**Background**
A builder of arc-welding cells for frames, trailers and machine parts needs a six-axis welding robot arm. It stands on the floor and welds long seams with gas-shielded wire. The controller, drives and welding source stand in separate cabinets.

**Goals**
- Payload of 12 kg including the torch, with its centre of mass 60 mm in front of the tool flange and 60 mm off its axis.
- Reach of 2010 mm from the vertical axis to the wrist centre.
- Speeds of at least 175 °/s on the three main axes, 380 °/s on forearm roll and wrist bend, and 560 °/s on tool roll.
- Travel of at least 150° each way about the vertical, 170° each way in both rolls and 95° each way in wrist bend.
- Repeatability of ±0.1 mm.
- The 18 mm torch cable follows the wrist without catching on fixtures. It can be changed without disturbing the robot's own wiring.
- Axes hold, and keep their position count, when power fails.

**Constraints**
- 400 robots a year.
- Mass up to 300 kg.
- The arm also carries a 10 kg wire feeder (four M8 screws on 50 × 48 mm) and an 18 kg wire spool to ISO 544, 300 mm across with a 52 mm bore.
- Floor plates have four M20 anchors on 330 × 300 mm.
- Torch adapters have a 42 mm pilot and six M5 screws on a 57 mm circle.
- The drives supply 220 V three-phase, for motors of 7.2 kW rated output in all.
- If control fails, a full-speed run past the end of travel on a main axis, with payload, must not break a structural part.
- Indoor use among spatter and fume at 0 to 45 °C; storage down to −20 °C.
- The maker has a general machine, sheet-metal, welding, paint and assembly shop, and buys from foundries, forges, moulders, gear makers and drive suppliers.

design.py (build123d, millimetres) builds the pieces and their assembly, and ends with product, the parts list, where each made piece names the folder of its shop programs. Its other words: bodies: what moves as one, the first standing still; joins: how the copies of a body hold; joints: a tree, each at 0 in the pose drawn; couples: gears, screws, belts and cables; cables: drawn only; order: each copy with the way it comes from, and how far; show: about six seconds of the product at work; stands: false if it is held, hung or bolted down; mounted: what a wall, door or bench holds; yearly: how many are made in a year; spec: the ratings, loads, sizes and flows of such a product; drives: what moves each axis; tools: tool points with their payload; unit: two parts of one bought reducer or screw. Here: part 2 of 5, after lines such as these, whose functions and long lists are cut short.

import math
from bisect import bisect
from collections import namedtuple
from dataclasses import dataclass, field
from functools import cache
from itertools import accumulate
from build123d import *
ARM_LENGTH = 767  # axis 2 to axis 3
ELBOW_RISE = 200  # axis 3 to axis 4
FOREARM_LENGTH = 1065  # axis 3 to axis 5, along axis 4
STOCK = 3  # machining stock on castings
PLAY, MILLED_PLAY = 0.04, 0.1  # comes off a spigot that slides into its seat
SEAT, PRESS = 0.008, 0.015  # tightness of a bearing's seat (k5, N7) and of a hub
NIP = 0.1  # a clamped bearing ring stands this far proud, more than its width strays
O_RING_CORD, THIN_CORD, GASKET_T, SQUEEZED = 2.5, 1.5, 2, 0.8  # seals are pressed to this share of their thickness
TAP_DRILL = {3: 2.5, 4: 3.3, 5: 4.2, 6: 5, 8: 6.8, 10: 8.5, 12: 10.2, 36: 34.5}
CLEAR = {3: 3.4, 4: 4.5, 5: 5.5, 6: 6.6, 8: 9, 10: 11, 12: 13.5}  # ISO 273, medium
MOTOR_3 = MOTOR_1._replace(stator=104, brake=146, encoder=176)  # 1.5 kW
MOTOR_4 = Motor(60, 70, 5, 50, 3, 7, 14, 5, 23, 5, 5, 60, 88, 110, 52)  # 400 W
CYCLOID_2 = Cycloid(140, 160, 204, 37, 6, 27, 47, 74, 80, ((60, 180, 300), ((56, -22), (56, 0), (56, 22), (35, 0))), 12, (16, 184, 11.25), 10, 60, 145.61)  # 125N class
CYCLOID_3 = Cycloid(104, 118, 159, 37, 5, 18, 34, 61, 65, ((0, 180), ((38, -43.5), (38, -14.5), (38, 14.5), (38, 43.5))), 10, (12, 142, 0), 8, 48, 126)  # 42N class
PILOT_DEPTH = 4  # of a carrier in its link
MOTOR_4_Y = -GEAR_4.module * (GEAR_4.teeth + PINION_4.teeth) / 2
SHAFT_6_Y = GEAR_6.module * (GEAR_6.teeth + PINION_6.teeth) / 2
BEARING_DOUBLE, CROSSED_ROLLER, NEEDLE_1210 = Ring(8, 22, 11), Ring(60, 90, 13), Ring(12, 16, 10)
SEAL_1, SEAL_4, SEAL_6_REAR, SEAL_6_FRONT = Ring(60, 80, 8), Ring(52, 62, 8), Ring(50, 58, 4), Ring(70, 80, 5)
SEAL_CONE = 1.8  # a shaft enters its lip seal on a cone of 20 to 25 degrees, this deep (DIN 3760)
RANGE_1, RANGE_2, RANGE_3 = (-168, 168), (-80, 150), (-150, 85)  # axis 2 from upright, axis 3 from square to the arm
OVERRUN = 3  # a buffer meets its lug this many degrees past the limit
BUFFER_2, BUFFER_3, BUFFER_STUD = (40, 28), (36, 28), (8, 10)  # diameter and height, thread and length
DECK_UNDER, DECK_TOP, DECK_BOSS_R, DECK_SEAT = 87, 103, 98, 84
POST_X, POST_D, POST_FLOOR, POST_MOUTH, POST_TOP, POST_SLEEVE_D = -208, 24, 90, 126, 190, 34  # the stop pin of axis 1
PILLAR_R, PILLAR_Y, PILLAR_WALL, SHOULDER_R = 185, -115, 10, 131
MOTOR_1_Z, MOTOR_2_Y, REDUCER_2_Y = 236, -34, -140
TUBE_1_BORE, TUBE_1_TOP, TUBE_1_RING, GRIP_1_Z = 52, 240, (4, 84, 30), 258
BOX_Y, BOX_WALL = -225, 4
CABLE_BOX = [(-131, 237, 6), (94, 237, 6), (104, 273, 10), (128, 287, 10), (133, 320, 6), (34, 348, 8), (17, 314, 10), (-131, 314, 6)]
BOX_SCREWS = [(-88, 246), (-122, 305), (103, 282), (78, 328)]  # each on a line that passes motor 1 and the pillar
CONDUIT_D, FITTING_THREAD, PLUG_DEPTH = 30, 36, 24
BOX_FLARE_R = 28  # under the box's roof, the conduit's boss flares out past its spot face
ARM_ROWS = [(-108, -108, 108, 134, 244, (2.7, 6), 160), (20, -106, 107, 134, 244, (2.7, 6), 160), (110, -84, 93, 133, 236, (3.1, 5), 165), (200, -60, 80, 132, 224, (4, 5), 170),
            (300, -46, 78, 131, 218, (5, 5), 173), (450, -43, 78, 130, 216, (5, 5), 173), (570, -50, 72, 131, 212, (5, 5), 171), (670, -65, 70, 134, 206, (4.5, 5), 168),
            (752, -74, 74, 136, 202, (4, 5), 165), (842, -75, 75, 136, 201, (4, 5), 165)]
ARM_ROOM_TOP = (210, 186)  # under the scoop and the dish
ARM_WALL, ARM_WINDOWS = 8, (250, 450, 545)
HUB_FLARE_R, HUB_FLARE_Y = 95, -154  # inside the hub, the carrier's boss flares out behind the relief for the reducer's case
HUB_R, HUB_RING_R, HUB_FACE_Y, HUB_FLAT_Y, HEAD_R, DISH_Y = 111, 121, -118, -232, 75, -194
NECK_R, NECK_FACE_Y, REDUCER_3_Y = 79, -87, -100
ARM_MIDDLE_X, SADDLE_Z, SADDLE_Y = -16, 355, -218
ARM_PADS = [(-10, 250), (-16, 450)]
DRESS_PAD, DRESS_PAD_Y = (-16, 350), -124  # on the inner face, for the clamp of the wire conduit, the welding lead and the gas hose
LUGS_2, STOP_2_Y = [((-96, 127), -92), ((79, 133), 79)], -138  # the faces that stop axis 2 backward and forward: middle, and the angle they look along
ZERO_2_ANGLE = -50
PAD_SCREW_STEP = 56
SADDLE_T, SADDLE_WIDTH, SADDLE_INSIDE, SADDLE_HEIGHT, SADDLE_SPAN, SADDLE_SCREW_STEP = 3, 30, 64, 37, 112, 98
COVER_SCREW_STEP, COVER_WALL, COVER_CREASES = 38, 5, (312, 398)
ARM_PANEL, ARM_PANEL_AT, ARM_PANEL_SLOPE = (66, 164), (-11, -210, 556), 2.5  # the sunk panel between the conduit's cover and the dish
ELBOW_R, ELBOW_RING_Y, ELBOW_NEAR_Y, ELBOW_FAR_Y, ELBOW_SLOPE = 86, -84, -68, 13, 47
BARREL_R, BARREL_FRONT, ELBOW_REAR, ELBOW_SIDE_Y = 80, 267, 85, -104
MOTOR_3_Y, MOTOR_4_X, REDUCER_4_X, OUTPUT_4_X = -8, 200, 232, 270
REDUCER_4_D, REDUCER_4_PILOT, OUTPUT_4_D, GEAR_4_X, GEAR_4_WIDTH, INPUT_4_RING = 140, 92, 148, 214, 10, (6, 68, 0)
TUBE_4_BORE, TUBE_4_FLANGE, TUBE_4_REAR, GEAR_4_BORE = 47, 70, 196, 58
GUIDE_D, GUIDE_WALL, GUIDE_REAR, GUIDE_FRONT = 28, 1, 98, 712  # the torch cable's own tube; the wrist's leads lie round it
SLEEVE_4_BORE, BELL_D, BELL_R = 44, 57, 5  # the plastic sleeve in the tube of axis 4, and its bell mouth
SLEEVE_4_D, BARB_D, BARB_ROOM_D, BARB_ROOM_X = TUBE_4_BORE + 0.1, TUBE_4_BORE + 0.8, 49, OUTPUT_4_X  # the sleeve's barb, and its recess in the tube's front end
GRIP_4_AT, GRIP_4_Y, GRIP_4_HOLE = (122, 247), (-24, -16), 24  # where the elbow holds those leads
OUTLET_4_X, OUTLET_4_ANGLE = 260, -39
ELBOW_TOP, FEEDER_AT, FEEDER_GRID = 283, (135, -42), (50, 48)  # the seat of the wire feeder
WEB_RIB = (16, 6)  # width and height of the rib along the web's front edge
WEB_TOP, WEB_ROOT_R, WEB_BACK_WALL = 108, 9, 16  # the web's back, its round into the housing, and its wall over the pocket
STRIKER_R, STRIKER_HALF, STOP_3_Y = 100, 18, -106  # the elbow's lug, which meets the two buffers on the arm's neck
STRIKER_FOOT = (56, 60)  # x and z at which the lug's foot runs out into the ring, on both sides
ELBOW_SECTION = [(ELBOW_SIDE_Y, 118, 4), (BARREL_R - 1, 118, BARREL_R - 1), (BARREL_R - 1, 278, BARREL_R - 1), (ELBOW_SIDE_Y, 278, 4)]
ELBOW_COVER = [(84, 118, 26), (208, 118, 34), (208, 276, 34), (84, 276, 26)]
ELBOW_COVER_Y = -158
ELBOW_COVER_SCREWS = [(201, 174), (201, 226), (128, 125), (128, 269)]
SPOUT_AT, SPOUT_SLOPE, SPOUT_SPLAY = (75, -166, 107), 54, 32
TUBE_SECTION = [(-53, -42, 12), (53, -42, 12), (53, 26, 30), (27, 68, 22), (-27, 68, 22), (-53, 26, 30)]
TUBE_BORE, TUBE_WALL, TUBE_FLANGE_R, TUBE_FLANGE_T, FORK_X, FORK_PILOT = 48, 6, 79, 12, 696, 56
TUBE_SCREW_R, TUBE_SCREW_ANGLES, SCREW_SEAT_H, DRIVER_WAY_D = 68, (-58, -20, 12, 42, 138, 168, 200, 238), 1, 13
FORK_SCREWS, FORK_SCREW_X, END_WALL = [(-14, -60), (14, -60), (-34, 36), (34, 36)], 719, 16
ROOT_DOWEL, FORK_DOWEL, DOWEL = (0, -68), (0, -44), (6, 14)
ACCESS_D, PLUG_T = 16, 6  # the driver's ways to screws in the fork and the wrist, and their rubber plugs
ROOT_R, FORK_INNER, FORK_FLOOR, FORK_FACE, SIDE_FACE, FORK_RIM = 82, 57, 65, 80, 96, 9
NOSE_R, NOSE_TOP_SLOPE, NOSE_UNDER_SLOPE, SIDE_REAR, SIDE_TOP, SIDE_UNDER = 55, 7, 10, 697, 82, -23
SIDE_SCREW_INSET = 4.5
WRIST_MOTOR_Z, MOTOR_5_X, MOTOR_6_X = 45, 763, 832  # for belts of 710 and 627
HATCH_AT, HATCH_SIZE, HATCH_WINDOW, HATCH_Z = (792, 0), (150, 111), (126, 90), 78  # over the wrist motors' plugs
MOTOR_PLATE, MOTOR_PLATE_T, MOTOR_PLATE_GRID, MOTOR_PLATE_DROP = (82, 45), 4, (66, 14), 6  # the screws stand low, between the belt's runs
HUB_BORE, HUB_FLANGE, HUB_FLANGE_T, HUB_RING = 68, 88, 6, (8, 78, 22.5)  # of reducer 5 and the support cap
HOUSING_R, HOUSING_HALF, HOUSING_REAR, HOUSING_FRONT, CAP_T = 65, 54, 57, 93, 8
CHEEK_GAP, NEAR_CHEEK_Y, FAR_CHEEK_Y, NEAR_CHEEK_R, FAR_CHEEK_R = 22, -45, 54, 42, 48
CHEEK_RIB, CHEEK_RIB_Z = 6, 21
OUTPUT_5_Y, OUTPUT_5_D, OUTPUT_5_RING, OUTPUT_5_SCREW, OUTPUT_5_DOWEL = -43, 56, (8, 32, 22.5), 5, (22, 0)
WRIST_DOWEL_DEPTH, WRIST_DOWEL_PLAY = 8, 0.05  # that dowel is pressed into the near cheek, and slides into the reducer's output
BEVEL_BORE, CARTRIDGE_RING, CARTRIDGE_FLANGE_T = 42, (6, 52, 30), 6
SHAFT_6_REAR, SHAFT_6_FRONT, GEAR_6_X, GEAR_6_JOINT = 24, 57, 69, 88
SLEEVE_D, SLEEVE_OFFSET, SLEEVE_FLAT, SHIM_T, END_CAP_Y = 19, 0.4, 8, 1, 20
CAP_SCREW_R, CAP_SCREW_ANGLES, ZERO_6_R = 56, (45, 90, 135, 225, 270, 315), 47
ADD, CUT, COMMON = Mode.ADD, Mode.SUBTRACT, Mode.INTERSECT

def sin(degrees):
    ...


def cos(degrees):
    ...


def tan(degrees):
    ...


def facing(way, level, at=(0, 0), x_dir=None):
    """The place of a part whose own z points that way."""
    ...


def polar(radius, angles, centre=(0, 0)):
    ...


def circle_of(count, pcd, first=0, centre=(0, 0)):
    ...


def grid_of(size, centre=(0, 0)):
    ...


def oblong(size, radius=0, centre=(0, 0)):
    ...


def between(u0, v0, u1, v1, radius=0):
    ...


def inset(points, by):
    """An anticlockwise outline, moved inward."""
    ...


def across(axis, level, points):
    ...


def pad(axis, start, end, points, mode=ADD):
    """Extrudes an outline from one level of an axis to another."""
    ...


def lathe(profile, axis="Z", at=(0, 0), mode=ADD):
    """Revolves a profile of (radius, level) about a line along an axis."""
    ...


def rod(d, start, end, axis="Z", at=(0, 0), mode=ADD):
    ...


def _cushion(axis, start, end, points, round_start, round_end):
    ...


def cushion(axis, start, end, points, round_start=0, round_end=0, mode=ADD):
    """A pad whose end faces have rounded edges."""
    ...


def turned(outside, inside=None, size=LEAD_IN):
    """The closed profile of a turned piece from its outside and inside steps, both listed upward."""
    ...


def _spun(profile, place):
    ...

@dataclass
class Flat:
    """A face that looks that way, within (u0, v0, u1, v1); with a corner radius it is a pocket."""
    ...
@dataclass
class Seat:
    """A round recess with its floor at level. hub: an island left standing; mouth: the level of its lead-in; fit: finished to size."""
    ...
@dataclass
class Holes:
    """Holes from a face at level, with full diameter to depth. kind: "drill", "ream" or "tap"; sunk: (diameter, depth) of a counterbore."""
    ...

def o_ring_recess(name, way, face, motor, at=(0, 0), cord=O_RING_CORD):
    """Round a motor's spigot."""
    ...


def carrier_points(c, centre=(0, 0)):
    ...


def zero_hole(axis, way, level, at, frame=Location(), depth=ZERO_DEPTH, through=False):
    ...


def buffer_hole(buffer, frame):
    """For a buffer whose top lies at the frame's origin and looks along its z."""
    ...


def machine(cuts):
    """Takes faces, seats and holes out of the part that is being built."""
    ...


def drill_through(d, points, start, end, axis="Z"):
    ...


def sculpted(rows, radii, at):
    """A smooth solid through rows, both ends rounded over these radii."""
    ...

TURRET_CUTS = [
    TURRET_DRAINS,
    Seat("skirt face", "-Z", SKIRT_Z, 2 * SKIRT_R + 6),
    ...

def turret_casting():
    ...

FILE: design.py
def make_turret():
    with BuildPart() as turret:
        add(turret_casting())
        machine(TURRET_CUTS)
    return turret.part


LOWER_FITTING = Pos(87, -198, 335) * Rot(0, 16, 0) * Rot(12, 0, 0)  # on the slope of the box's hump
CABLE_BOX_HOLES = Holes("fixing screws", "+Y", PILLAR_Y, BOX_SCREWS, 5, 12, "tap")
BOX_EARTH_AT, BOX_EARTH_Y = (-40, 301), PILLAR_Y - 10
BOX_EARTH = Holes("earth screw", "+Y", BOX_EARTH_Y, [BOX_EARTH_AT], 5, 11, "tap")
CABLE_BOX_CUTS = [
    Flat("rim", "+Y", PILLAR_Y, (-140, 230, 140, 355)),
    CABLE_BOX_HOLES,
    Seat("earth face", "+Y", BOX_EARTH_Y, 16, BOX_EARTH_AT),
    BOX_EARTH,
    Seat("spot face", "+Z", 0, FITTING_THREAD + 10, frame=LOWER_FITTING),
    Seat("core hole of the conduit thread", "+Z", -14, TAP_DRILL[FITTING_THREAD], frame=LOWER_FITTING),
    Holes("conduit thread", "+Z", 0, [(0, 0)], FITTING_THREAD, 11, "tap", True, frame=LOWER_FITTING),
]


@cache
def cable_box_casting():
    with BuildPart() as box:
        cushion("Y", BOX_Y, PILLAR_Y + STOCK, CABLE_BOX, 3)
        cushion("Y", BOX_Y + BOX_WALL, PILLAR_Y + 10, inset(CABLE_BOX, BOX_WALL), 1.5, mode=CUT)
        add(_spun([(0, -10), (22, -10), (BOX_FLARE_R, -BOX_WALL), (BOX_FLARE_R, 0), (0, 0)], LOWER_FITTING))
        cushion("Y", BOX_Y, PILLAR_Y + STOCK, CABLE_BOX, 3, mode=COMMON)
        for at in BOX_SCREWS:
            lathe([(0, PILLAR_Y - 22), (7, PILLAR_Y - 22, 3), (7, PILLAR_Y + STOCK), (0, PILLAR_Y + STOCK)], "Y", at)
        x, z = BOX_EARTH_AT
        pad("Y", BOX_EARTH_Y - 17, BOX_EARTH_Y + STOCK, [(x - 6, z - 6, 5.5), (x + 6, z - 6, 5.5), (x + 6, z + 11), (x - 6, z + 11)])
        add(_spun([(0, -10), (22, -10), (22, 1.5), (0, 1.5)], LOWER_FITTING))
        add(_spun(between(0, -15, 14, 5), LOWER_FITTING), mode=CUT)
    return box.part


def make_cable_box():
    with BuildPart() as box:
        add(cable_box_casting())
        machine(CABLE_BOX_CUTS)
    return box.part


# ================================================================ lower arm
HEAD = (0, ARM_LENGTH)
ALONG_ARM = Plane(origin=(0, 0, 0), x_dir=(0, 0, 1), z_dir=(0, -1, 0))
PAD_POINTS = [(x + side * PAD_SCREW_STEP / 2, z) for x, z in ARM_PADS for side in (-1, 1)]
SADDLE_POINTS = [(ARM_MIDDLE_X + side * SADDLE_SCREW_STEP / 2, SADDLE_Z) for side in (-1, 1)]
PAD_Y = -224
CARRIER_2_HOLES = Holes("reducer 2 carrier screws", "+Y", REDUCER_2_Y, carrier_points(CYCLOID_2), 12, 23, "tap")
CARRIER_3_HOLES = Holes("reducer 3 carrier screws", "+Y", REDUCER_3_Y, carrier_points(CYCLOID_3, HEAD), 10, 20, "tap")
SADDLE_HOLES = Holes("saddle screws", "-Y", SADDLE_Y, SADDLE_POINTS, 5, 10, "tap")
GREASE_2, GREASE_3 = (24, 0), (0, ARM_LENGTH)  # under the conduit
ARM_PORTS = [Holes("axis 2 grease way", "-Y", HUB_FLAT_Y, [GREASE_2], TAP_DRILL[10], REDUCER_2_Y - HUB_FLAT_Y + STOCK + 1, through=True),
             Holes("axis 3 grease way", "-Y", DISH_Y, [GREASE_3], TAP_DRILL[10], REDUCER_3_Y - DISH_Y + STOCK + 1, through=True)]
GREASE_2_HOLE = Holes("axis 2 grease port", "-Y", HUB_FLAT_Y, [GREASE_2], 10, 14, "tap")
GREASE_3_HOLE = Holes("axis 3 grease port", "-Y", DISH_Y, [GREASE_3], 10, 14, "tap")
PAD_HOLES = Holes("dress pack holes", "-Y", PAD_Y, PAD_POINTS, 6, 26, "tap", True)
DRESS_HOLES = Holes("welding harness clamp", "+Y", DRESS_PAD_Y, [(DRESS_PAD[0] + side * PAD_SCREW_STEP / 2, DRESS_PAD[1]) for side in (-1, 1)], 6, 9, "tap")
STOPS_3 = [Pos(0, 0, ARM_LENGTH) * Rot(0, limit + way * OVERRUN, 0) * facing(look, -way * STRIKER_HALF, (STRIKER_R, STOP_3_Y))  # where the elbow's lug meets the buffers
           for limit, way, look in zip(RANGE_3, (-1, 1), ("-Z", "+Z"))]
BUFFER_3_HOLES = [buffer_hole(BUFFER_3, place) for place in STOPS_3]
ARM_ZEROS = [zero_hole(2, "+Z", HUB_RING_R, (0, HUB_FACE_Y - 5), Rot(0, ZERO_2_ANGLE, 0)), zero_hole(3, "+X", NECK_R, (STOP_3_Y, ARM_LENGTH))]
ARM_SEATS = [
    Seat("hub face", "+Y", HUB_FACE_Y, 2 * HUB_RING_R + 6),
    Seat("reducer 2 case relief", "+Y", REDUCER_2_Y + PILOT_DEPTH, CYCLOID_2.body + 6),
    Seat("reducer 2 pilot", "+Y", REDUCER_2_Y, CYCLOID_2.carrier, mouth=REDUCER_2_Y + PILOT_DEPTH, fit=True),
    Seat("neck face", "+Y", NECK_FACE_Y, 2 * NECK_R + 6, HEAD),
    Seat("reducer 3 case relief", "+Y", REDUCER_3_Y + PILOT_DEPTH, CYCLOID_3.body + 6, HEAD),
    Seat("reducer 3 pilot", "+Y", REDUCER_3_Y, CYCLOID_3.carrier, HEAD, mouth=REDUCER_3_Y + PILOT_DEPTH, fit=True),
]
SADDLE_PAD = Flat("saddle pad", "-Y", SADDLE_Y, (ARM_MIDDLE_X - 70, SADDLE_Z - 22, ARM_MIDDLE_X + 70, SADDLE_Z + 22), 11)


@cache
def arm_room():
    """The core of the arm."""
    wall = ARM_WALL
    rows = [(x, y0 + wall, y1 - wall, z0 + wall, min(z1 - wall, ARM_ROOM_TOP[0] if x < 210 else ARM_ROOM_TOP[1] if x > 600 else z1), n, mid) for x, y0, y1, z0, z1, n, mid in ARM_ROWS]
    rows[0], rows[-1] = (rows[0][0] + wall, *rows[0][1:]), (rows[-1][0] - wall, *rows[-1][1:])
    with BuildPart() as room:
        add(sculpted(rows, (-rows[0][0], HEAD_R - wall), ALONG_ARM))
        lathe([(0, -175), (72, -175, 8), (73, HUB_FLARE_Y, 10), (HUB_FLARE_R, REDUCER_2_Y), (HUB_FLARE_R, -120), (0, -120)], "Y", mode=CUT)
        rod(26, -240, -170, "Y", GREASE_2, CUT)
        rod(26, -210, -120, "Y", GREASE_3, CUT)
        for at in SADDLE_POINTS:
            rod(16, -230, SADDLE_Y + 18, "Y", at, CUT)
    return room.part


@cache
def arm_casting():
    with BuildPart() as arm:
        add(sculpted(ARM_ROWS, (-ARM_ROWS[0][0], HEAD_R), ALONG_ARM))
        pad("Y", -260, HUB_FLAT_Y, between(-130, -130, 130, 240), CUT)  # the flat on the hub
        cushion("Y", -260, -218, [(-54, 122, 12), (54, 122, 12), (38, 192, 36), (-44, 192, 36)], 0, 8, CUT)  # scoop over the hub
        loft([across("Y", y, [(-w, 700 - 66 * f, w - 1), (w + 14, 700 - 66 * f, w - 1), (w + 22, 740 + 76 * f, w - 1), (8 - w, 740 + 76 * f, w - 1)])
              for y, w, f in ((DISH_Y, 26, 0.65), (-212, 58, 1.3))], mode=CUT)  # dish in the head
        add(_cushion("Y", -12, 0, tuple(oblong(ARM_PANEL, 14)), 0, 4).moved(Pos(*ARM_PANEL_AT) * Rot(-ARM_PANEL_SLOPE, 0, 0)), mode=CUT)
        lathe([(0, HUB_FACE_Y + STOCK), (HUB_RING_R, HUB_FACE_Y + STOCK), (HUB_RING_R, -130, 3), (HUB_R + 2, -131, 2), (HUB_R, -170, 10), (80, -176), (0, -176)], "Y")
        lathe([(0, NECK_FACE_Y + STOCK), (NECK_R, NECK_FACE_Y + STOCK), (NECK_R, -132, 10), (66, -150), (0, -150)], "Y", HEAD)
        for at in ARM_PADS:
            cushion("Y", PAD_Y, -200, oblong((PAD_SCREW_STEP + 24, 24), 11, at), 2)
        pad("Y", SADDLE_Y - STOCK, -190, oblong((SADDLE_SPAN, SADDLE_WIDTH + 4), 4, (ARM_MIDDLE_X, SADDLE_Z)))
        pad("Y", DRESS_PAD_Y, -138, oblong((PAD_SCREW_STEP + 24, 24), 11, DRESS_PAD))
        cushion("Y", -223, -216, oblong((7, 52), 3, (34, 150)), 1.5)  # rib in the scoop
        lathe([(0, -201), (17, -201, 3), (19, DISH_Y + 2), (0, DISH_Y + 2)], "Y", (-13, 668))  # boss in the dish
        for (x, z), angle in LUGS_2:
            add(_cushion("Y", STOP_2_Y - 19, STOP_2_Y + 19, tuple(between(-20, -30, 20, 0, 2)), 0, 0).moved(Pos(x, 0, z) * Rot(0, angle, 0)))
        half, back = BUFFER_3[0] / 2 + 1, -BUFFER_3[1]
        for place in STOPS_3:
            add(_cushion("Y", -half, half, ((-half - 26, back), (half, back, 2), (half, back - 9, 4), (-4, back - 31, 20), (10 - STRIKER_R, back - 31)), 0, 0).moved(place))
        add(arm_room(), mode=CUT)
        for z in ARM_WINDOWS:
            pad("Y", -160, -120, oblong((76, 56), 18, (-12, z)), CUT)  # core prints
        lathe([(0, -100), (80, -100), (80, REDUCER_2_Y + PILOT_DEPTH + STOCK), (0, REDUCER_2_Y + PILOT_DEPTH + STOCK)], "Y", mode=CUT)
        lathe([(0, -70), (59, -70), (59, REDUCER_3_Y + PILOT_DEPTH + STOCK), (0, REDUCER_3_Y + PILOT_DEPTH + STOCK)], "Y", HEAD, CUT)
    return arm.part


def make_lower_arm():
    with BuildPart() as arm:
        add(arm_casting())
        machine([*ARM_PORTS, GREASE_2_HOLE, GREASE_3_HOLE, PAD_HOLES, *ARM_SEATS, SADDLE_PAD, CARRIER_2_HOLES, CARRIER_3_HOLES, SADDLE_HOLES, DRESS_HOLES, *BUFFER_3_HOLES, *ARM_ZEROS])
    return arm.part


SADDLE_TOP_Y = SADDLE_Y - SADDLE_HEIGHT - SADDLE_T
CONDUIT_COVER_Y = SADDLE_TOP_Y - COVER_WALL
COVER_POINTS = [(ARM_MIDDLE_X + side * COVER_SCREW_STEP / 2, SADDLE_Z) for side in (-1, 1)]
CONDUIT_COVER_HOLES = Holes("fixing screws", "-Y", CONDUIT_COVER_Y, COVER_POINTS, CLEAR[3], COVER_WALL + 1, through=True)
CONDUIT_COVER_CUTS = [
    Flat("skirt edges", "+Y", -192, (-100, 250, 70, 450)),
    Flat("saddle face", "+Y", SADDLE_TOP_Y, (ARM_MIDDLE_X - 33, SADDLE_Z - 21, ARM_MIDDLE_X + 33, SADDLE_Z + 21), 6),
    CONDUIT_COVER_HOLES,
]


@cache
def conduit_cover_casting():
    def faceted(half, low, high, drawn_in, radius):
        """Its sides break toward the four corners."""
        side = [(half - drawn_in, low, radius), (half, COVER_CREASES[0], radius), (half, COVER_CREASES[1], radius), (half - drawn_in, high, radius)]
        return [(ARM_MIDDLE_X + x, z, r) for x, z, r in side] + [(ARM_MIDDLE_X - x, z, r) for x, z, r in side[::-1]]

    def hood(wall, rim):
        half, low, high, top = 72, 266, 438, CONDUIT_COVER_Y + wall
        base = inset(faceted(half, low, high, 2, 6), wall)
        return [across("Y", rim, base), across("Y", -230 + wall / 2, base), across("Y", top, inset(faceted(half - 30, low + 26, high - 18, 6, 6), wall / 3))]

    with BuildPart() as cover:
        loft(hood(0, -192 + STOCK), ruled=True)
        loft(hood(COVER_WALL - 1, -180), ruled=True, mode=CUT)
        pad("Y", SADDLE_TOP_Y - 2, SADDLE_TOP_Y + 2, oblong((56, 34), 4, (ARM_MIDDLE_X, SADDLE_Z)))
        arch = [(-67, -170), (-67, -226, 8), (-38, -226, 6), (-30, SADDLE_TOP_Y + 0.5, 10), (38, SADDLE_TOP_Y + 0.5, 8), (48, -226, 6), (67, -226, 8), (67, -170)]
        for start, end in ((250, 310), (400, 450)):
            pad("Z", start, end, [(ARM_MIDDLE_X + x, *rest) for x, *rest in arch], CUT)
    return cover.part


def make_conduit_cover():
    with BuildPart() as cover:
        add(conduit_cover_casting())
        machine(CONDUIT_COVER_CUTS)
    return cover.part


# ================================================================ elbow
AXIS_4 = (0, ELBOW_RISE)
MOTOR_4_AT = (MOTOR_4_Y, ELBOW_RISE)
CASE_3_Y = REDUCER_3_Y + CYCLOID_3.flange_to
CASE_4_RING = polar(62, range(-135, 136, 45))
CASE_4_POINTS = [(y, ELBOW_RISE + z) for y, z in CASE_4_RING]
REAR_PLATE_POINTS = polar(72, (-68, -22, 22, 68), (0, ELBOW_RISE - 2)) + [(-90, 131), (-90, 266)]
GEAR_ROOM_4_X = GEAR_4_X - 1
SEAL_4_X = GEAR_ROOM_4_X - SEAL_4.width
CASE_4_SCREW_X, STRIKER_END = MOTOR_4_X + 2, STRIKER_R + BUFFER_3[0] / 2
CASE_3_HOLES = Holes("reducer 3 case screws", "+Y", MOTOR_3_Y, circle_of(*CYCLOID_3.case_ring), CLEAR[8], MOTOR_3_Y - CASE_3_Y + 1, through=True, sunk=(14, 30))
MOTOR_3_HOLES = Holes("motor 3 screws", "+Y", MOTOR_3_Y, circle_of(4, MOTOR_3.pcd, 45), 8, 15, "tap")
MOTOR_4_HOLES = Holes("motor 4 screws", "-X", MOTOR_4_X, circle_of(4, MOTOR_4.pcd, 45, MOTOR_4_AT), 5, 8.5, "tap")
CASE_4_HOLES = Holes("reducer 4 case screws", "+X", REDUCER_4_X, CASE_4_POINTS, CLEAR[5], REDUCER_4_X - MOTOR_4_X + 1, through=True)
REAR_PLATE_HOLES = Holes("rear plate screws", "-X", ELBOW_REAR, REAR_PLATE_POINTS, 4, 10, "tap")
ELBOW_COVER_HOLES = Holes("cover screws", "-Y", ELBOW_SIDE_Y, ELBOW_COVER_SCREWS, 5, 10, "tap")
GREASE_4_HOLES = Holes("axis 4 grease inlet", "+Z", ELBOW_TOP, [(222, -22)], 8, 47, "tap", True)
OUTLET_4 = Pos(0, 0, ELBOW_RISE) * Rot(OUTLET_4_ANGLE, 0, 0)
OUTLET_4_WAY = Holes("way to the axis 4 grease outlet", "+Y", BARREL_R, [(OUTLET_4_X, 0)], 8, 7, through=True, frame=OUTLET_4)
FEEDER_HOLES = Holes("wire feeder screws", "+Z", ELBOW_TOP, grid_of(FEEDER_GRID, FEEDER_AT), 8, 13, "tap")
CASE_4_SEATS = [Seat("spot face for a case screw", "-X", CASE_4_SCREW_X, 11, at) for at in CASE_4_POINTS]
INLET_3_HOLE = Holes("axis 3 grease inlet", "-X", -ELBOW_R - 2, [(-22, 0)], 8, ELBOW_R - MOTOR_3.spigot / 2 + 4, "tap", True, frame=Rot(0, 15, 0))
ELBOW_EARTH = Holes("earth screw", "-X", MOTOR_4_X, [(-22, ELBOW_RISE - 50)], 5, 11, "tap")
ELBOW_ZERO_3 = zero_hole(3, "+X", STRIKER_END, (STOP_3_Y, 0), depth=STRIKER_END - NECK_R - 2, through=True)
ELBOW_CUTS = [
    Flat("cover face", "-Y", ELBOW_SIDE_Y, (70, 112, 235, 285), 11),
    Seat("reducer 3 flange recess", "-Y", CASE_3_Y, CYCLOID_3.flange + 2),
    Seat("reducer 3 pilot", "-Y", REDUCER_3_Y + CYCLOID_3.length + 3, CYCLOID_3.body, mouth=CASE_3_Y, fit=True),
    Seat("motor 3 pilot", "-Y", MOTOR_3_Y + STOCK + 1, MOTOR_3.spigot, fit=True),
    ELBOW_COVER_HOLES,
    Seat("motor 3 pad", "+Y", MOTOR_3_Y, 2 * ELBOW_R + 4),
    o_ring_recess("motor 3 O-ring recess", "+Y", MOTOR_3_Y, MOTOR_3),
    CASE_3_HOLES,
    MOTOR_3_HOLES,
    Seat("barrel face", "+X", BARREL_FRONT, 2 * BARREL_R + 10, AXIS_4),
    Seat("output flange relief", "+X", OUTPUT_4_X - 16, OUTPUT_4_D + 2, AXIS_4),
    Seat("reducer 4 seat", "+X", REDUCER_4_X, REDUCER_4_D + 1, AXIS_4, mouth=OUTPUT_4_X - 16),
    Seat("reducer 4 pilot and gear room", "+X", GEAR_ROOM_4_X, REDUCER_4_PILOT, AXIS_4, mouth=REDUCER_4_X, fit=True),
    Seat("seal seat", "+X", SEAL_4_X, SEAL_4.outside, AXIS_4, mouth=GEAR_ROOM_4_X, fit=True),
    CASE_4_HOLES,
    Flat("rear face", "-X", ELBOW_REAR, (-112, 117, 86, 284), 11),
    Flat("motor 4 pad", "-X", MOTOR_4_X, (MOTOR_4_Y - 32, ELBOW_RISE - 34, MOTOR_4_Y + 34, ELBOW_RISE + 34), 10.5),
    Seat("motor 4 pilot and pinion room", "-X", GEAR_4_X + GEAR_4_WIDTH + 2, MOTOR_4.spigot, MOTOR_4_AT, fit=True),
    o_ring_recess("motor 4 O-ring recess", "-X", MOTOR_4_X, MOTOR_4, MOTOR_4_AT, THIN_CORD),
    Seat("room for the pinion's screw", "-X", GEAR_4_X + GEAR_4_WIDTH + 6, 22, MOTOR_4_AT),
    MOTOR_4_HOLES,
    ELBOW_EARTH,
    REAR_PLATE_HOLES,
    *CASE_4_SEATS,
    Flat("feeder pad", "+Z", ELBOW_TOP, (90, -86, 178, 4), 11),
    FEEDER_HOLES,
    zero_hole(4, "+Z", ELBOW_RISE + BARREL_R, (246, 0)),
    GREASE_4_HOLES,
    OUTLET_4_WAY,
    INLET_3_HOLE,
    ELBOW_ZERO_3,
]


def elbow_web():
    """The web from axis 3 up to the housing of axis 4, from the side."""
    r = ELBOW_R - 1
    front = (r * sin(ELBOW_SLOPE), -r * cos(ELBOW_SLOPE))
    rear = (-r * sin(30), r * cos(30))
    return [(0, 0), front, (front[0] + (140 - front[1]) / tan(ELBOW_SLOPE), 140), (ELBOW_REAR + 1, 140), (ELBOW_REAR + 1, WEB_TOP, WEB_ROOT_R),
            (rear[0] + (WEB_TOP - rear[1]) / tan(30), WEB_TOP, 40), rear]

@cache
def elbow_casting():
    with BuildPart() as elbow:
        pad("X", ELBOW_REAR - STOCK, 233, ELBOW_SECTION)
        cushion("Y", ELBOW_SIDE_Y - STOCK, -60, [(ELBOW_REAR - STOCK, 119), (208, 119, 34), (208, 277, 34), (ELBOW_REAR - STOCK, 277)])
        pad("Y", -120, 120, [(186, 290), (186, 278.5), (234, 278.5, 44), (234, 117.5, 44), (186, 117.5), (186, 100), (260, 100), (260, 290)], CUT)
        pad("Z", 100, 290, [(205, -120), (205, ELBOW_SIDE_Y - 0.5), (233.5, ELBOW_SIDE_Y - 0.5, 20), (233.5, -60), (260, -60), (260, -120)], CUT)
        lathe([(0, 170), (BARREL_R - 4, 170), (BARREL_R + 1, 200), (BARREL_R, BARREL_FRONT + STOCK), (0, BARREL_FRONT + STOCK)], "X", AXIS_4)
        cushion("Z", 260, ELBOW_TOP, between(180, -32, 236, 34, 8), 0, 2)  # pad with the grease inlet
        pad("Z", 272, ELBOW_TOP + STOCK, oblong((FEEDER_GRID[0] + 22, FEEDER_GRID[1] + 22), 10, FEEDER_AT))
        cushion("Y", ELBOW_NEAR_Y, ELBOW_FAR_Y, elbow_web(), 9, 3)
        add(_cushion("Y", ELBOW_NEAR_Y - WEB_RIB[1], ELBOW_NEAR_Y + 12, tuple(between(10, 0.5 - ELBOW_R, 275, WEB_RIB[0] - ELBOW_R, 3)), 2.5, 0).moved(Rot(0, -ELBOW_SLOPE, 0)))
        lathe([(0, ELBOW_RING_Y), (ELBOW_R, ELBOW_RING_Y, 2), (ELBOW_R + 1, MOTOR_3_Y + STOCK), (0, MOTOR_3_Y + STOCK)], "Y")
        rod(2 * ELBOW_R + 6, MOTOR_3_Y + STOCK, 30, "Y", mode=CUT)
        for corner in (between(40, -90, 130, -14), between(-60, 60, 0, 110)):
            pad("Y", MOTOR_3_Y + STOCK, 30, corner, CUT)
        add(_cushion("Y", -106, -60, tuple(oblong((52, 40), 4)), 0, 0).moved(Pos(134, 0, 80) * Rot(0, 50, 0)))  # block under the cover
        pad("Y", STOP_3_Y - BUFFER_3[0] / 2, -60, between(NECK_R + 3, -STRIKER_HALF, STRIKER_END, STRIKER_HALF, 2))
        foot = [STRIKER_FOOT, (STRIKER_END, STRIKER_HALF + 6, 4)]
        pad("Y", ELBOW_RING_Y, -60, [(x, -z, *r) for x, z, *r in foot] + foot[::-1])
        # cored rooms
        cushion("Y", ELBOW_NEAR_Y + 10, 30, [(99, 4, 6), (186, 98, 6), (120, 104, 20), (96, WEB_TOP - WEB_BACK_WALL, 20), (50, WEB_TOP - WEB_BACK_WALL, 4), (86, 56, 40)], 4, mode=CUT)
        pad("X", 70, MOTOR_4_X, [(-93, 160, 6), (-72, 129, 14), (70, 129, 70), (70, 270, 70), (-72, 270, 14), (-93, 240, 6)], CUT)
        pad("X", MOTOR_4_X - 2, MOTOR_4_X + 1, oblong((62, 62), 6, MOTOR_4_AT))
        for at in REAR_PLATE_POINTS[:-2]:
            lathe([(0, ELBOW_REAR - STOCK), (6, ELBOW_REAR - STOCK), (6, ELBOW_REAR + 18, 4), (0, ELBOW_REAR + 18)], "X", at)
        for at in FEEDER_HOLES.points:
            lathe([(0, ELBOW_TOP - 21), (9, ELBOW_TOP - 21, 5), (9, ELBOW_TOP - 6), (0, ELBOW_TOP - 6)], at=at)
        (x, z), reach = GRIP_4_AT, GRIP_4_HOLE / 2 + 6
        pad("Y", *GRIP_4_Y, [(x - reach, z - reach, reach - 1), (x + reach, z - reach, reach - 1), (x + reach, 272), (x - reach, 272)])
        rod(GRIP_4_HOLE, *GRIP_4_Y, "Y", GRIP_4_AT, CUT)
        pad("Y", -120, -70, between(98, 144, 190, 254, 14), CUT)
        lathe([(0, 190), (28, 190), (28, GEAR_ROOM_4_X + STOCK), (42, GEAR_ROOM_4_X + STOCK), (42, 235), (67, 235), (67, 280), (0, 280)], "X", AXIS_4, CUT)
        lathe([(0, -95), (77, -95), (77, CASE_3_Y - STOCK), (56, CASE_3_Y - STOCK), (56, -35), (52, -35), (52, 10), (0, 10)], "Y", mode=CUT)
    return elbow.part


def make_elbow():
    with BuildPart() as elbow:
        add(elbow_casting())
        machine(ELBOW_CUTS)
    return elbow.part


UPPER_FITTING = Pos(*SPOUT_AT) * Rot(0, -90 - SPOUT_SLOPE, 0) * Rot(SPOUT_SPLAY, 0, 0)  # its z looks out of the spout
ELBOW_COVER_FIXING = Holes("fixing screws", "-Y", ELBOW_COVER_Y, ELBOW_COVER_SCREWS, CLEAR[5], ELBOW_SIDE_Y - ELBOW_COVER_Y + 1, through=True, sunk=(14, 42))
COVER_EARTH_AT, COVER_EARTH_Y = (165, 235), ELBOW_COVER_Y + 17
COVER_EARTH = Holes("earth screw", "+Y", COVER_EARTH_Y, [COVER_EARTH_AT], 5, 11, "tap")
ELBOW_COVER_CUTS = [
    Flat("rim", "+Y", ELBOW_SIDE_Y, (50, 95, 215, 285)),
    Seat("earth face", "+Y", COVER_EARTH_Y, 16, COVER_EARTH_AT),
    COVER_EARTH,
    ELBOW_COVER_FIXING,
    Seat("core hole of the conduit thread", "+Z", -14, TAP_DRILL[FITTING_THREAD], frame=UPPER_FITTING),
    Holes("conduit thread", "+Z", 0, [(0, 0)], FITTING_THREAD, 11, "tap", True, frame=UPPER_FITTING),
]


@cache
def elbow_cover_body(wall):
    """The crowned cup with its spout, less a wall."""
    with BuildPart() as cup:
        rim, crown = ELBOW_SIDE_Y + STOCK + (4 if wall else 0), ELBOW_COVER_Y + wall
        loft([across("Y", rim, inset(ELBOW_COVER, wall)), across("Y", crown, inset(ELBOW_COVER, wall + 4))], ruled=True)
        fillet(cup.faces().sort_by(Axis.Y)[0].edges(), 21 - wall)
        sizes = [(-10 if wall else 0, 58, 50), (-35, 62, 50), (-75, 90, 48)]
        loft([across("Z", z, oblong((long - 2 * wall, wide - 2 * wall), 21 - wall)).moved(UPPER_FITTING) for z, long, wide in sizes])
        if not wall:  # the spout's upper end runs out into the cup
            loft([across("Z", z, oblong(size, radius)).moved(UPPER_FITTING) for z, size, radius in ((sizes[-1][0], sizes[-1][1:], 21), (-95, (76, 28), 12))])
    return cup.part


@cache
def elbow_cover_casting():
    with BuildPart() as cover:
        add(elbow_cover_body(0))
        add(elbow_cover_body(4), mode=CUT)
        for x, z in ELBOW_COVER_SCREWS:
            inward = (Vector(145, 197) - Vector(x, z)).normalized() * 2.5
            rod(23, ELBOW_COVER_Y, ELBOW_SIDE_Y + STOCK, "Y", (x + inward.X, z + inward.Y))
        lathe([(0, ELBOW_COVER_Y + 2), (7, ELBOW_COVER_Y + 2), (6, COVER_EARTH_Y + STOCK), (0, COVER_EARTH_Y + STOCK)], "Y", COVER_EARTH_AT)
        add(elbow_cover_body(0), mode=COMMON)
        add(_spun(between(0, -15, 14, 5), UPPER_FITTING), mode=CUT)
    return cover.part


def make_elbow_cover():
    with BuildPart() as cover:
        add(elbow_cover_casting())
        machine(ELBOW_COVER_CUTS)
    return cover.part


# ================================================================ forearm
TUBE_POINTS = polar(TUBE_SCREW_R, TUBE_SCREW_ANGLES)
PANEL = between(313, -34, 643, 22, 22)  # the flat panels on both sides
LEAD_SLOT = between(-24, 33, 24, 59, 9)  # for the wrist motors' leads
ROOT_SCREW_X = OUTPUT_4_X + TUBE_FLANGE_T + SCREW_SEAT_H
FOREARM_TUBE_CUTS = [
    Seat("root face", "-X", OUTPUT_4_X, 2 * TUBE_FLANGE_R + 8),
    Seat("pilot on the cable tube", "-X", OUTPUT_4_X + 4, TUBE_4_FLANGE, mouth=OUTPUT_4_X, fit=True),
    Holes("root screws", "-X", OUTPUT_4_X, TUBE_POINTS, CLEAR[6], TUBE_FLANGE_T + SCREW_SEAT_H + STOCK + 1, through=True),
    Holes("root dowel", "-X", OUTPUT_4_X, [ROOT_DOWEL], DOWEL[0], DOWEL[1] / 2 + 1, "ream"),
    Seat("end face", "+X", FORK_X, 2 * TUBE_FLANGE_R + 8),
    Seat("pilot for the fork", "+X", FORK_X - 4, FORK_PILOT, mouth=FORK_X, fit=True),
    Holes("ways for the root screws and their driver", "+X", FORK_X, TUBE_POINTS, DRIVER_WAY_D, 32, through=True),
    Holes("fork screws", "+X", FORK_X, FORK_SCREWS, 8, END_WALL + 2, "tap"),
    Holes("fork dowel", "+X", FORK_X, [FORK_DOWEL], DOWEL[0], DOWEL[1] / 2 + 1, "ream"),
    zero_hole(4, "+Z", TUBE_FLANGE_R, (OUTPUT_4_X + 5, 0)),
]


@cache
def forearm_tube_casting():
    root, end = OUTPUT_4_X + TUBE_FLANGE_T, FORK_X - TUBE_FLANGE_T
    with BuildPart() as tube:
        pad("X", root - 2, end + 2, TUBE_SECTION)
        lathe([(0, OUTPUT_4_X - STOCK), (TUBE_FLANGE_R, OUTPUT_4_X - STOCK), (TUBE_FLANGE_R, root, 3), (0, root)], "X")
        lathe([(0, end - 26), (40, end - 26), (58, end - 6, 24), (TUBE_FLANGE_R, end, 4), (TUBE_FLANGE_R, FORK_X + STOCK), (0, FORK_X + STOCK)], "X")  # blends into the tube
        for at in TUBE_POINTS:
            rod(DRIVER_WAY_D, root - 1, ROOT_SCREW_X + 2, "X", at)
        cushion("Y", -56, 56, PANEL, 2, 2)
        cushion("Y", -16, 16, [(root - 6, -77), (338, -77, 60), (490, -38), (root - 6, -38)], 4, 4)  # keel under the root
        for side in (-1, 1):
            pad("Y", side * 14, side * 17, [(root + 12, -71, 3), (337, -71, 40), (425, -48, 1), (root + 12, -48, 3)], CUT)  # its sunk panels
        cushion("X", root, FORK_X - END_WALL, inset(TUBE_SECTION, TUBE_WALL), 4, 4, CUT)
        for at in FORK_SCREWS:
            lathe([(0, end - 15), (8, end - 15, 4), (8, end), (0, end)], "X", at)
        cushion("Y", TUBE_WALL - 56, 56 - TUBE_WALL, inset(PANEL, TUBE_WALL), 2, 2, CUT)
        cushion("Y", -9, 9, [(root + 2, -70, 3), (337, -70, 50), (462, -39), (462, -30), (root + 2, -30)], mode=CUT)
        rod(TUBE_BORE, OUTPUT_4_X - 5, FORK_X + 5, "X", mode=CUT)
        pad("X", FORK_X - END_WALL - 1, FORK_X + 5, LEAD_SLOT, CUT)
    return tube.part


def make_forearm_tube():
    with BuildPart() as tube:
        add(forearm_tube_casting())
        machine(FOREARM_TUBE_CUTS)
        drill_through(DRIVER_WAY_D + 0.2, TUBE_POINTS, ROOT_SCREW_X, ROOT_SCREW_X + STOCK, "X")  # the screws' seats, faced from behind
    return tube.part


def make_torch_guide():
    """Parts the torch cable from the wrist's leads, and lets it be changed without touching them. It is glued into the fork, and sets with its tail in the bush."""
    with BuildPart() as guide:
        lathe(between(GUIDE_D / 2 - GUIDE_WALL, GUIDE_REAR, GUIDE_D / 2, GUIDE_FRONT), "X")
    return guide.part


def side_outline():
    """A member of the fork, and its cover, from the side."""
    tip = FOREARM_LENGTH + NOSE_R
    top, under = NOSE_R * tan(45 - NOSE_TOP_SLOPE / 2), -NOSE_R * tan(45 + NOSE_UNDER_SLOPE / 2)
    return [(SIDE_REAR, SIDE_UNDER, 14), (tip - (SIDE_UNDER - under) / tan(NOSE_UNDER_SLOPE), SIDE_UNDER, 600), (tip, under, NOSE_R), (tip, top, NOSE_R),
            (tip - (SIDE_TOP - top) / tan(NOSE_TOP_SLOPE), SIDE_TOP, 600), (765, SIDE_TOP, 300), (SIDE_REAR, SIDE_TOP - 9, 14)]


def side_screw_points():
    """Eleven screws round the rim: five below, one on the nose, five on top."""
    rim = across("Z", 0, inset(side_outline(), SIDE_SCREW_INSET)).outer_wire()
    points = [(FOREARM_LENGTH + NOSE_R - SIDE_SCREW_INSET, 0)]
    for pick, stations in ((min, (712, 785, 870, 957, 1035)), (max, (712, 785, 870, 957, 1045))):
        for x in stations:
            points.append((x, round(pick(v.Y for v in rim.intersect(Plane.YZ.offset(x))), 2)))
    return points


AXIS_5 = (FOREARM_LENGTH, 0)
SIDE_POINTS = side_screw_points()
BAY_END, NOSE_PAD_X = MOTOR_6_X + 40, FOREARM_LENGTH + NOSE_R + 4
FORK_ROOT_HOLES = Holes("root screws", "-X", FORK_X, FORK_SCREWS, CLEAR[8], FORK_SCREW_X - FORK_X + STOCK + 1, through=True)
HATCH_POINTS = [(HATCH_AT[0] + x, side * (HATCH_SIZE[1] / 2 - 5)) for x in (-56, 0, 56) for side in (-1, 1)]
HATCH_HOLES = Holes("hatch screws", "+Z", HATCH_Z, HATCH_POINTS, 4, 8, "tap", True)
FORK_SCREW_SEATS = [Seat("spot face for a root screw", "+X", FORK_SCREW_X, ACCESS_D, at) for at in FORK_SCREWS]  # the upper two are cut through the bay's front wall
FORK_ZERO = zero_hole(5, "+X", NOSE_PAD_X, ((FORK_INNER + FORK_FACE) / 2, 0))


def member_cuts(side, motor_x):
    way = "+Y" if side > 0 else "-Y"
    return [Flat("cover face", way, side * FORK_FACE, (685, -70, 1130, 90)),
            Flat("motor plate seat", way, side * FORK_FLOOR, (motor_x - 45, WRIST_MOTOR_Z - 23, motor_x + 45, WRIST_MOTOR_Z + 23), 6),
            Seat("hub seat", way, side * FORK_FLOOR, HUB_FLANGE + 2, AXIS_5),
            Seat("hub bore", way, side * (FORK_INNER - 1), HUB_BORE, AXIS_5, mouth=side * FORK_FLOOR, fit=True),
            Holes("cover screws", way, side * FORK_FACE, SIDE_POINTS, 4, 10, "tap"),
            Holes("motor plate screws", way, side * FORK_FLOOR, grid_of(MOTOR_PLATE_GRID, (motor_x, WRIST_MOTOR_Z - MOTOR_PLATE_DROP)), 4, FORK_FLOOR - FORK_INNER + 1, "tap", True),
            Holes("hub screws", way, side * FORK_FLOOR, circle_of(*HUB_RING, AXIS_5), 4, FORK_FLOOR - FORK_INNER + 1, "tap", True)]


FORK_EARTH_AT, FORK_EARTH_Y = (775, 4), FORK_INNER + 10
FORK_EARTH = Holes("earth screw", "+Y", FORK_EARTH_Y, [FORK_EARTH_AT], 5, 11, "tap", True)
NEAR_MEMBER, FAR_MEMBER = member_cuts(-1, MOTOR_5_X), [*member_cuts(1, MOTOR_6_X), Seat("earth face", "+Y", FORK_EARTH_Y, 18, FORK_EARTH_AT), FORK_EARTH]
FORK_CUTS = [*NEAR_MEMBER, *FAR_MEMBER,
             Seat("spigot end", "-X", FORK_X - 3, FORK_PILOT + 20),
             Seat("root face", "-X", FORK_X, 2 * ROOT_R + 8, hub=FORK_PILOT - MILLED_PLAY, fit=True),
             Seat("torch cable way", "-X", FORK_SCREW_X, GUIDE_D - 2 * GUIDE_WALL),
             Seat("guide tube seat", "-X", GUIDE_FRONT, GUIDE_D + 0.2, mouth=FORK_X - 3),
             FORK_ROOT_HOLES,
             Holes("dowel", "-X", FORK_X, [FORK_DOWEL], DOWEL[0], DOWEL[1] / 2 + 1, "ream"),
             *FORK_SCREW_SEATS,
             Flat("hatch face", "+Z", HATCH_Z, tuple(at + side * (size / 2 + 1) for side in (-1, 1) for at, size in zip(HATCH_AT, HATCH_SIZE)), 7),
             HATCH_HOLES,
             FORK_ZERO]


@cache
def fork_root():
    """The round root, cut back on a sweep under the members."""
    with BuildPart() as root:
        lathe([(0, FORK_X - 5), (FORK_PILOT / 2 + STOCK, FORK_X - 5), (FORK_PILOT / 2 + STOCK, FORK_X - STOCK), (ROOT_R - 1, FORK_X - STOCK), (ROOT_R - 1, 820), (ROOT_R - 7, 820), (ROOT_R - 7, FORK_X + 21, 4), (0, FORK_X + 22)], "X")
        pad("Y", -90, 90, [(680, -90), (724, -90), (726, -52, 30), (752, -15), (716, -15), (716, 90), (680, 90)], COMMON)
    return root.part


@cache
def fork_casting():
    with BuildPart() as fork:
        for side in (-1, 1):
            pad("Y", side * FORK_INNER, side * (FORK_FACE + STOCK), side_outline())
        add(fork_root())
        pad("Y", -FORK_INNER - 5, FORK_INNER + 5, [(700, -46), (775, -46, 40), (810, -32, 60), (BAY_END + 6, -21), (BAY_END + 6, 77, 10), (765, 81, 300), (700, 72.5)])  # bridge
        pad("Z", 70, HATCH_Z + 2, oblong(HATCH_SIZE, 6, HATCH_AT))
        for side in (-1, 1):
            pad("Y", side * 47, side * 53, [(716, -58), (728, -58, 6), (746, -48, 40), (770, -45), (716, -42)])  # gussets under the bridge
        cushion("Y", FORK_INNER + 1, FORK_FACE - 1, between(NOSE_PAD_X - 10, -14, NOSE_PAD_X, 14, 2))  # pad on the left member's nose
        # belt rooms, the motors' bay and the torch cable's way
        for side, motor_x in ((-1, MOTOR_5_X), (1, MOTOR_6_X)):
            room = [(max(x, 717), z, r) for x, z, r in inset(side_outline(), FORK_RIM)]
            room[-2:] = [(room[-1][0], room[-2][1], 8)]
            pad("Y", side * (FORK_FLOOR - 2), side * 90, room, CUT)
            pad("Y", side * 60, side * (FORK_FLOOR + 2), oblong((86, 40), 4, (motor_x, WRIST_MOTOR_Z)))
            rod(HUB_FLANGE, side * 60, side * (FORK_FLOOR + 2), "Y", AXIS_5)
        rod(14, FORK_INNER + 2, FORK_EARTH_Y + 2, "Y", FORK_EARTH_AT)
        cushion("Y", -FORK_INNER, FORK_INNER, [(718, 24, 4), (BAY_END, 24, 4), (BAY_END, 72, 4), (718, 72, 14)], mode=CUT)
        for x in (MOTOR_5_X, MOTOR_6_X):
            pad("Y", -70, 70, oblong((52, 48), 3, (x, WRIST_MOTOR_Z + 2.5)), CUT)
        pad("Z", 60, 90, oblong(HATCH_WINDOW, 8, HATCH_AT), CUT)
        pad("Y", -FORK_INNER, FORK_INNER, [(718, -40, 4), (774, -40, 34), (809, -26, 60), (835, -22.5), (835, -40), (900, -40), (900, 19), (718, 19, 4)], CUT)
        for at in FORK_SCREWS:
            rod(ACCESS_D - 1, 716, FORK_SCREW_X + 2, "X", at)
        rod(GUIDE_D - 2 * GUIDE_WALL - 2 * STOCK, 680, 722, "X", mode=CUT)
        pad("X", 680, 722, LEAD_SLOT, CUT)
        rod(HUB_BORE - 2 * STOCK, -70, 70, "Y", AXIS_5, CUT)
    return fork.part


def make_fork():
    with BuildPart() as fork:
        add(fork_casting())
        machine(FORK_CUTS)
    return fork.part


def side_cover_cuts(side):
    out, inward = ("+Y", "-Y")[::side]
    return [Flat("rim", inward, side * FORK_FACE, (685, -70, 1130, 90)),
            Holes("fixing screws", out, side * SIDE_FACE, SIDE_POINTS, CLEAR[4], SIDE_FACE - FORK_FACE + 1, through=True, sunk=(11, 8))]


@cache
def side_cover_casting(side):
    with BuildPart() as cover:
        cushion("Y", FORK_FACE - 2, SIDE_FACE, side_outline(), 0, 6)
        cushion("Y", FORK_FACE - 5, SIDE_FACE - 4, inset(side_outline(), 12), 0, 1.5, CUT)
        if side < 0:
            mirror(about=Plane.XZ, mode=Mode.REPLACE)
    return cover.part


def side_cover(side):
    with BuildPart() as cover:
        add(side_cover_casting(side))
        machine(side_cover_cuts(side))
    return cover.part


def make_left_cover():
    return side_cover(1)


def make_right_cover():
    return side_cover(-1)


# ================================================================ wrist
SHAFT_6_AT = (SHAFT_6_Y, 0)
ROLLER_X = HOUSING_FRONT - CROSSED_ROLLER.width
CAP_POINTS = polar(CAP_SCREW_R, CAP_SCREW_ANGLES)
CHEEK_HOLES = Holes("reducer 5 screws", "+Y", -CHEEK_GAP, circle_of(*OUTPUT_5_RING), CLEAR[OUTPUT_5_SCREW], -OUTPUT_5_Y - CHEEK_GAP + 1, through=True, sunk=(9, 8))
CARTRIDGE_HOLES = Holes("cartridge screws", "+Y", FAR_CHEEK_Y, circle_of(*CARTRIDGE_RING), 3, 7.5, "tap")
SLEEVE_AT, SLEEVE_FLAT_X = (SHAFT_6_Y, SLEEVE_OFFSET), (35, 51)
SLEEVE_SCREW_HOLES = Holes("sleeve set screws", "+Z", FAR_CHEEK_R + 1, [(SLEEVE_FLAT_X[0] + 4.5, SHAFT_6_Y - 3), (SLEEVE_FLAT_X[1] - 4.5, SHAFT_6_Y + 3)], 4, FAR_CHEEK_R - 5, "tap", True, (5, FAR_CHEEK_R - 15))
WHEEL_WAY = Holes("way to the bevel wheel's screw", "-X", -FAR_CHEEK_R, [(0, 0)], ACCESS_D, FAR_CHEEK_R - BEVEL_BORE / 2 + 4, through=True, frame=Pos(0, SHAFT_6_Y, 0) * Rot(90, 0, 0))
WRIST_ZERO = zero_hole(5, "+Z", FAR_CHEEK_R, (0, (CHEEK_GAP + FAR_CHEEK_Y) / 2))  # lines up with the fork's when the wrist points straight down
CAP_HOLES = Holes("cap screws", "+X", HOUSING_FRONT - NIP, CAP_POINTS, 4, 11, "tap")
WRIST_CUTS = [
    Flat("front face", "+X", HOUSING_FRONT - NIP, (-60, -72, 60, 72)),
    Seat("crossed roller seat", "+X", ROLLER_X, CROSSED_ROLLER.outside, mouth=HOUSING_FRONT - NIP, fit=True),
    Seat("gear room", "+X", GEAR_6_X - 2, 77),
    Seat("seal seat", "+X", GEAR_6_X - 2 - SEAL_6_REAR.width, SEAL_6_REAR.outside, mouth=GEAR_6_X - 2, fit=True),
    Seat("cable bore", "+X", HOUSING_REAR - 0.5, SEAL_6_REAR.bore + 2),
    Seat("sleeve seat", "+X", SHAFT_6_REAR, SLEEVE_D, SLEEVE_AT, fit=True),
    Holes("way to the bevel room", "+X", SHAFT_6_REAR, [SHAFT_6_AT], 13.5, 6, through=True),
    CAP_HOLES,
    Flat("far cheek", "+Y", FAR_CHEEK_Y, (-55, -62, 110, 62)),
    Seat("bevel room", "+Y", END_CAP_Y - 1, BEVEL_BORE, mouth=FAR_CHEEK_Y, fit=True),
    CARTRIDGE_HOLES,
    SLEEVE_SCREW_HOLES,
    WHEEL_WAY,
    WRIST_ZERO,
    CHEEK_HOLES,
    Seat("near cheek", "-Y", NEAR_CHEEK_Y, 104),
    Seat("reducer 5 pilot", "-Y", OUTPUT_5_Y, OUTPUT_5_D, mouth=NEAR_CHEEK_Y, fit=True),
    Holes("reducer 5 dowel", "-Y", OUTPUT_5_Y, [OUTPUT_5_DOWEL], DOWEL[0], WRIST_DOWEL_DEPTH, "ream"),
]
HOUSING_OUTLINE = [(-HOUSING_HALF, -HOUSING_R, 28), (FAR_CHEEK_Y - 1, -HOUSING_R, 28), (FAR_CHEEK_Y - 1, HOUSING_R, 28), (-HOUSING_HALF, HOUSING_R, 48)]


def cheek(radius, spread):
    """A cheek from the side: round about axis 5, and spreading into the housing."""
    corner = radius * tan(45 - spread / 2)
    end = HOUSING_REAR + 8
    wide = corner + (end + radius) * tan(spread)
    return [(-radius, -corner, radius), (end, -wide), (end, wide), (-radius, corner, radius)]


@cache
def wrist_casting():
    with BuildPart() as wrist:
        cushion("X", HOUSING_REAR, HOUSING_FRONT + STOCK, HOUSING_OUTLINE, 4)
        cushion("Y", NEAR_CHEEK_Y, -CHEEK_GAP, cheek(NEAR_CHEEK_R, 2), 3, 3)
        cushion("Y", CHEEK_GAP, FAR_CHEEK_Y - 1, cheek(FAR_CHEEK_R, 1), 4, 4)
        lathe([(0, END_CAP_Y), (BEVEL_BORE / 2 + 5, END_CAP_Y, 1), (BEVEL_BORE / 2 + 6, CHEEK_GAP + 2), (0, CHEEK_GAP + 2)], "Y")
        for z in (-CHEEK_RIB_Z, CHEEK_RIB_Z):  # ribs on the far cheek's inner face
            cushion("Y", END_CAP_Y + 0.5, CHEEK_GAP + 4, between(10, z - CHEEK_RIB / 2, HOUSING_REAR + 6, z + CHEEK_RIB / 2, 2), 1)
        rod(72, NEAR_CHEEK_Y - 2, NEAR_CHEEK_Y + 5, "Y")
        rod(66, FAR_CHEEK_Y - 5, FAR_CHEEK_Y + 2, "Y")
        lathe([(0, 40), (21, 40), (21, 70), (35, 70), (35, 83), (42, 83), (42, 100), (0, 100)], "X", mode=CUT)
        rod(BEVEL_BORE - 2 * STOCK, END_CAP_Y - 1, 60, "Y", mode=CUT)
    return wrist.part


def make_wrist_body():
    with BuildPart() as wrist:
        add(wrist_casting())
        machine(WRIST_CUTS)
    return wrist.part


# ================================================================ gears, shafts and other turned pieces
KEYS = {22: (6, 13.8), 14: (5, 9.3), 8: (2, 5)}  # DIN 6885: shaft, and the width and top of the hub's keyway
KEY_AIR = 0.2  # over a key


def tip_d(gear):
    return gear.module * (gear.teeth + 2 + 2 * gear.shift)


def half_tooth(gear, radius):
    """Half the angle that an involute tooth takes up at a radius."""
    pitch, involute = gear.module * gear.teeth / 2, lambda a: math.tan(a) - a
    thick = gear.module * (math.pi / 2 + 2 * gear.shift * tan(20)) - gear.backlash
    return math.degrees(thick / (2 * pitch) + involute(math.radians(20)) - involute(math.acos(min(1, pitch * cos(20) / radius))))


def cut_teeth(gear, start, end):
    """Cuts the gaps of a spur gear, with a tooth on +x."""
    top = tip_d(gear) / 2 + 0.05
    root = tip_d(gear) / 2 - 2.25 * gear.module
    low, step = max(root + 0.1, gear.module * gear.teeth / 2 * cos(20)), 180 / gear.teeth
    flank = [(r, step - half_tooth(gear, r)) for r in (root, low, (low + top) / 2, top)]
    one, other = ([Vector(r * cos(a), side * r * sin(a), start) for r, a in flank] for side in (1, -1))
    beyond = Vector(top + gear.module, 0, start)
    edges = [Edge.make_line(one[0], other[0])]
    for p in (one, other):
        edges += [Edge.make_line(p[0], p[1]), Edge.make_three_point_arc(*p[1:]), Edge.make_line(p[3], beyond)]
    gap = Solid.extrude(Face(Wire(edges)), (0, 0, end - start))
    add([Rot(0, 0, step * (2 * k + 1)) * gap for k in range(gear.teeth)], mode=CUT)


def keyway(shaft, start, end):
    width, top = KEYS[shaft]
    pad("Z", start, end, between(0, -width / 2, top, width / 2), CUT)


def key(shaft, start, end):
    width, top = KEYS[shaft]
    pad("Z", start, end, between(0, 0.01 - width / 2, top - KEY_AIR, width / 2 - 0.01))


TUBE_1_GROOVE = (56, 93, 96.4)  # for an O-ring of 2.5
TUBE_1_TRACK = (SEAL_1.bore - PLAY, DECK_SEAT, TUBE_1_TOP - 5)
TUBE_1 = turned([(100, DECK_SEAT - 6, DECK_SEAT), TUBE_1_TRACK, (SEAL_1.bore - 2.4 * SEAL_CONE, TUBE_1_TOP, TUBE_1_TOP)],
                [(TUBE_1_BORE + 8, DECK_SEAT - 6, DECK_SEAT - 6), (TUBE_1_BORE, DECK_SEAT, TUBE_1_TOP)], 0.8)
TUBE_1_CUTS = [Holes("flange screws", "-Z", DECK_SEAT - 6, circle_of(*TUBE_1_RING), CLEAR[5], 7, through=True)]


def make_cable_tube_1():
    with BuildPart() as tube:
        lathe(TUBE_1)
        lathe(between(TUBE_1_GROOVE[0] / 2, TUBE_1_GROOVE[1], 40, TUBE_1_GROOVE[2]), mode=CUT)
        machine(TUBE_1_CUTS)
    return tube.part


TUBE_4_TRACK, TUBE_4_PILOT = (SEAL_4.bore, TUBE_4_REAR + 5, OUTPUT_4_X - 4), (TUBE_4_FLANGE - PLAY, OUTPUT_4_X - 4, OUTPUT_4_X + 4)
TUBE_4 = turned([(SEAL_4.bore - 2 * SEAL_CONE, TUBE_4_REAR, TUBE_4_REAR), TUBE_4_TRACK, TUBE_4_PILOT], [(TUBE_4_BORE, TUBE_4_REAR, BARB_ROOM_X), (BARB_ROOM_D, BARB_ROOM_X, OUTPUT_4_X + 4)], 0.25)
STOP_PIN = turned([(POST_D + PRESS, POST_FLOOR, POST_TOP)], size=1)
PULLER_HOLE = Holes("puller thread", "+Z", POST_TOP, [(0, 0)], 8, 10, "tap")


def make_stop_pin():
    """Soft steel, struck 50 over its seat: it gives at 20 kN, which lug, seat and reducer 1 bear, takes 780 J in 45 degrees, and is then replaced."""
    with BuildPart() as pin:
        lathe(STOP_PIN)
        machine([PULLER_HOLE])
    return pin.part


def make_cable_tube_4():
    with BuildPart() as tube:
        lathe(TUBE_4)
    return tube.part


BELL_REAR, BARB_X, SLEEVE_4_END = TUBE_4_REAR - BELL_R - 3, BARB_ROOM_X + 0.2, OUTPUT_4_X + 4
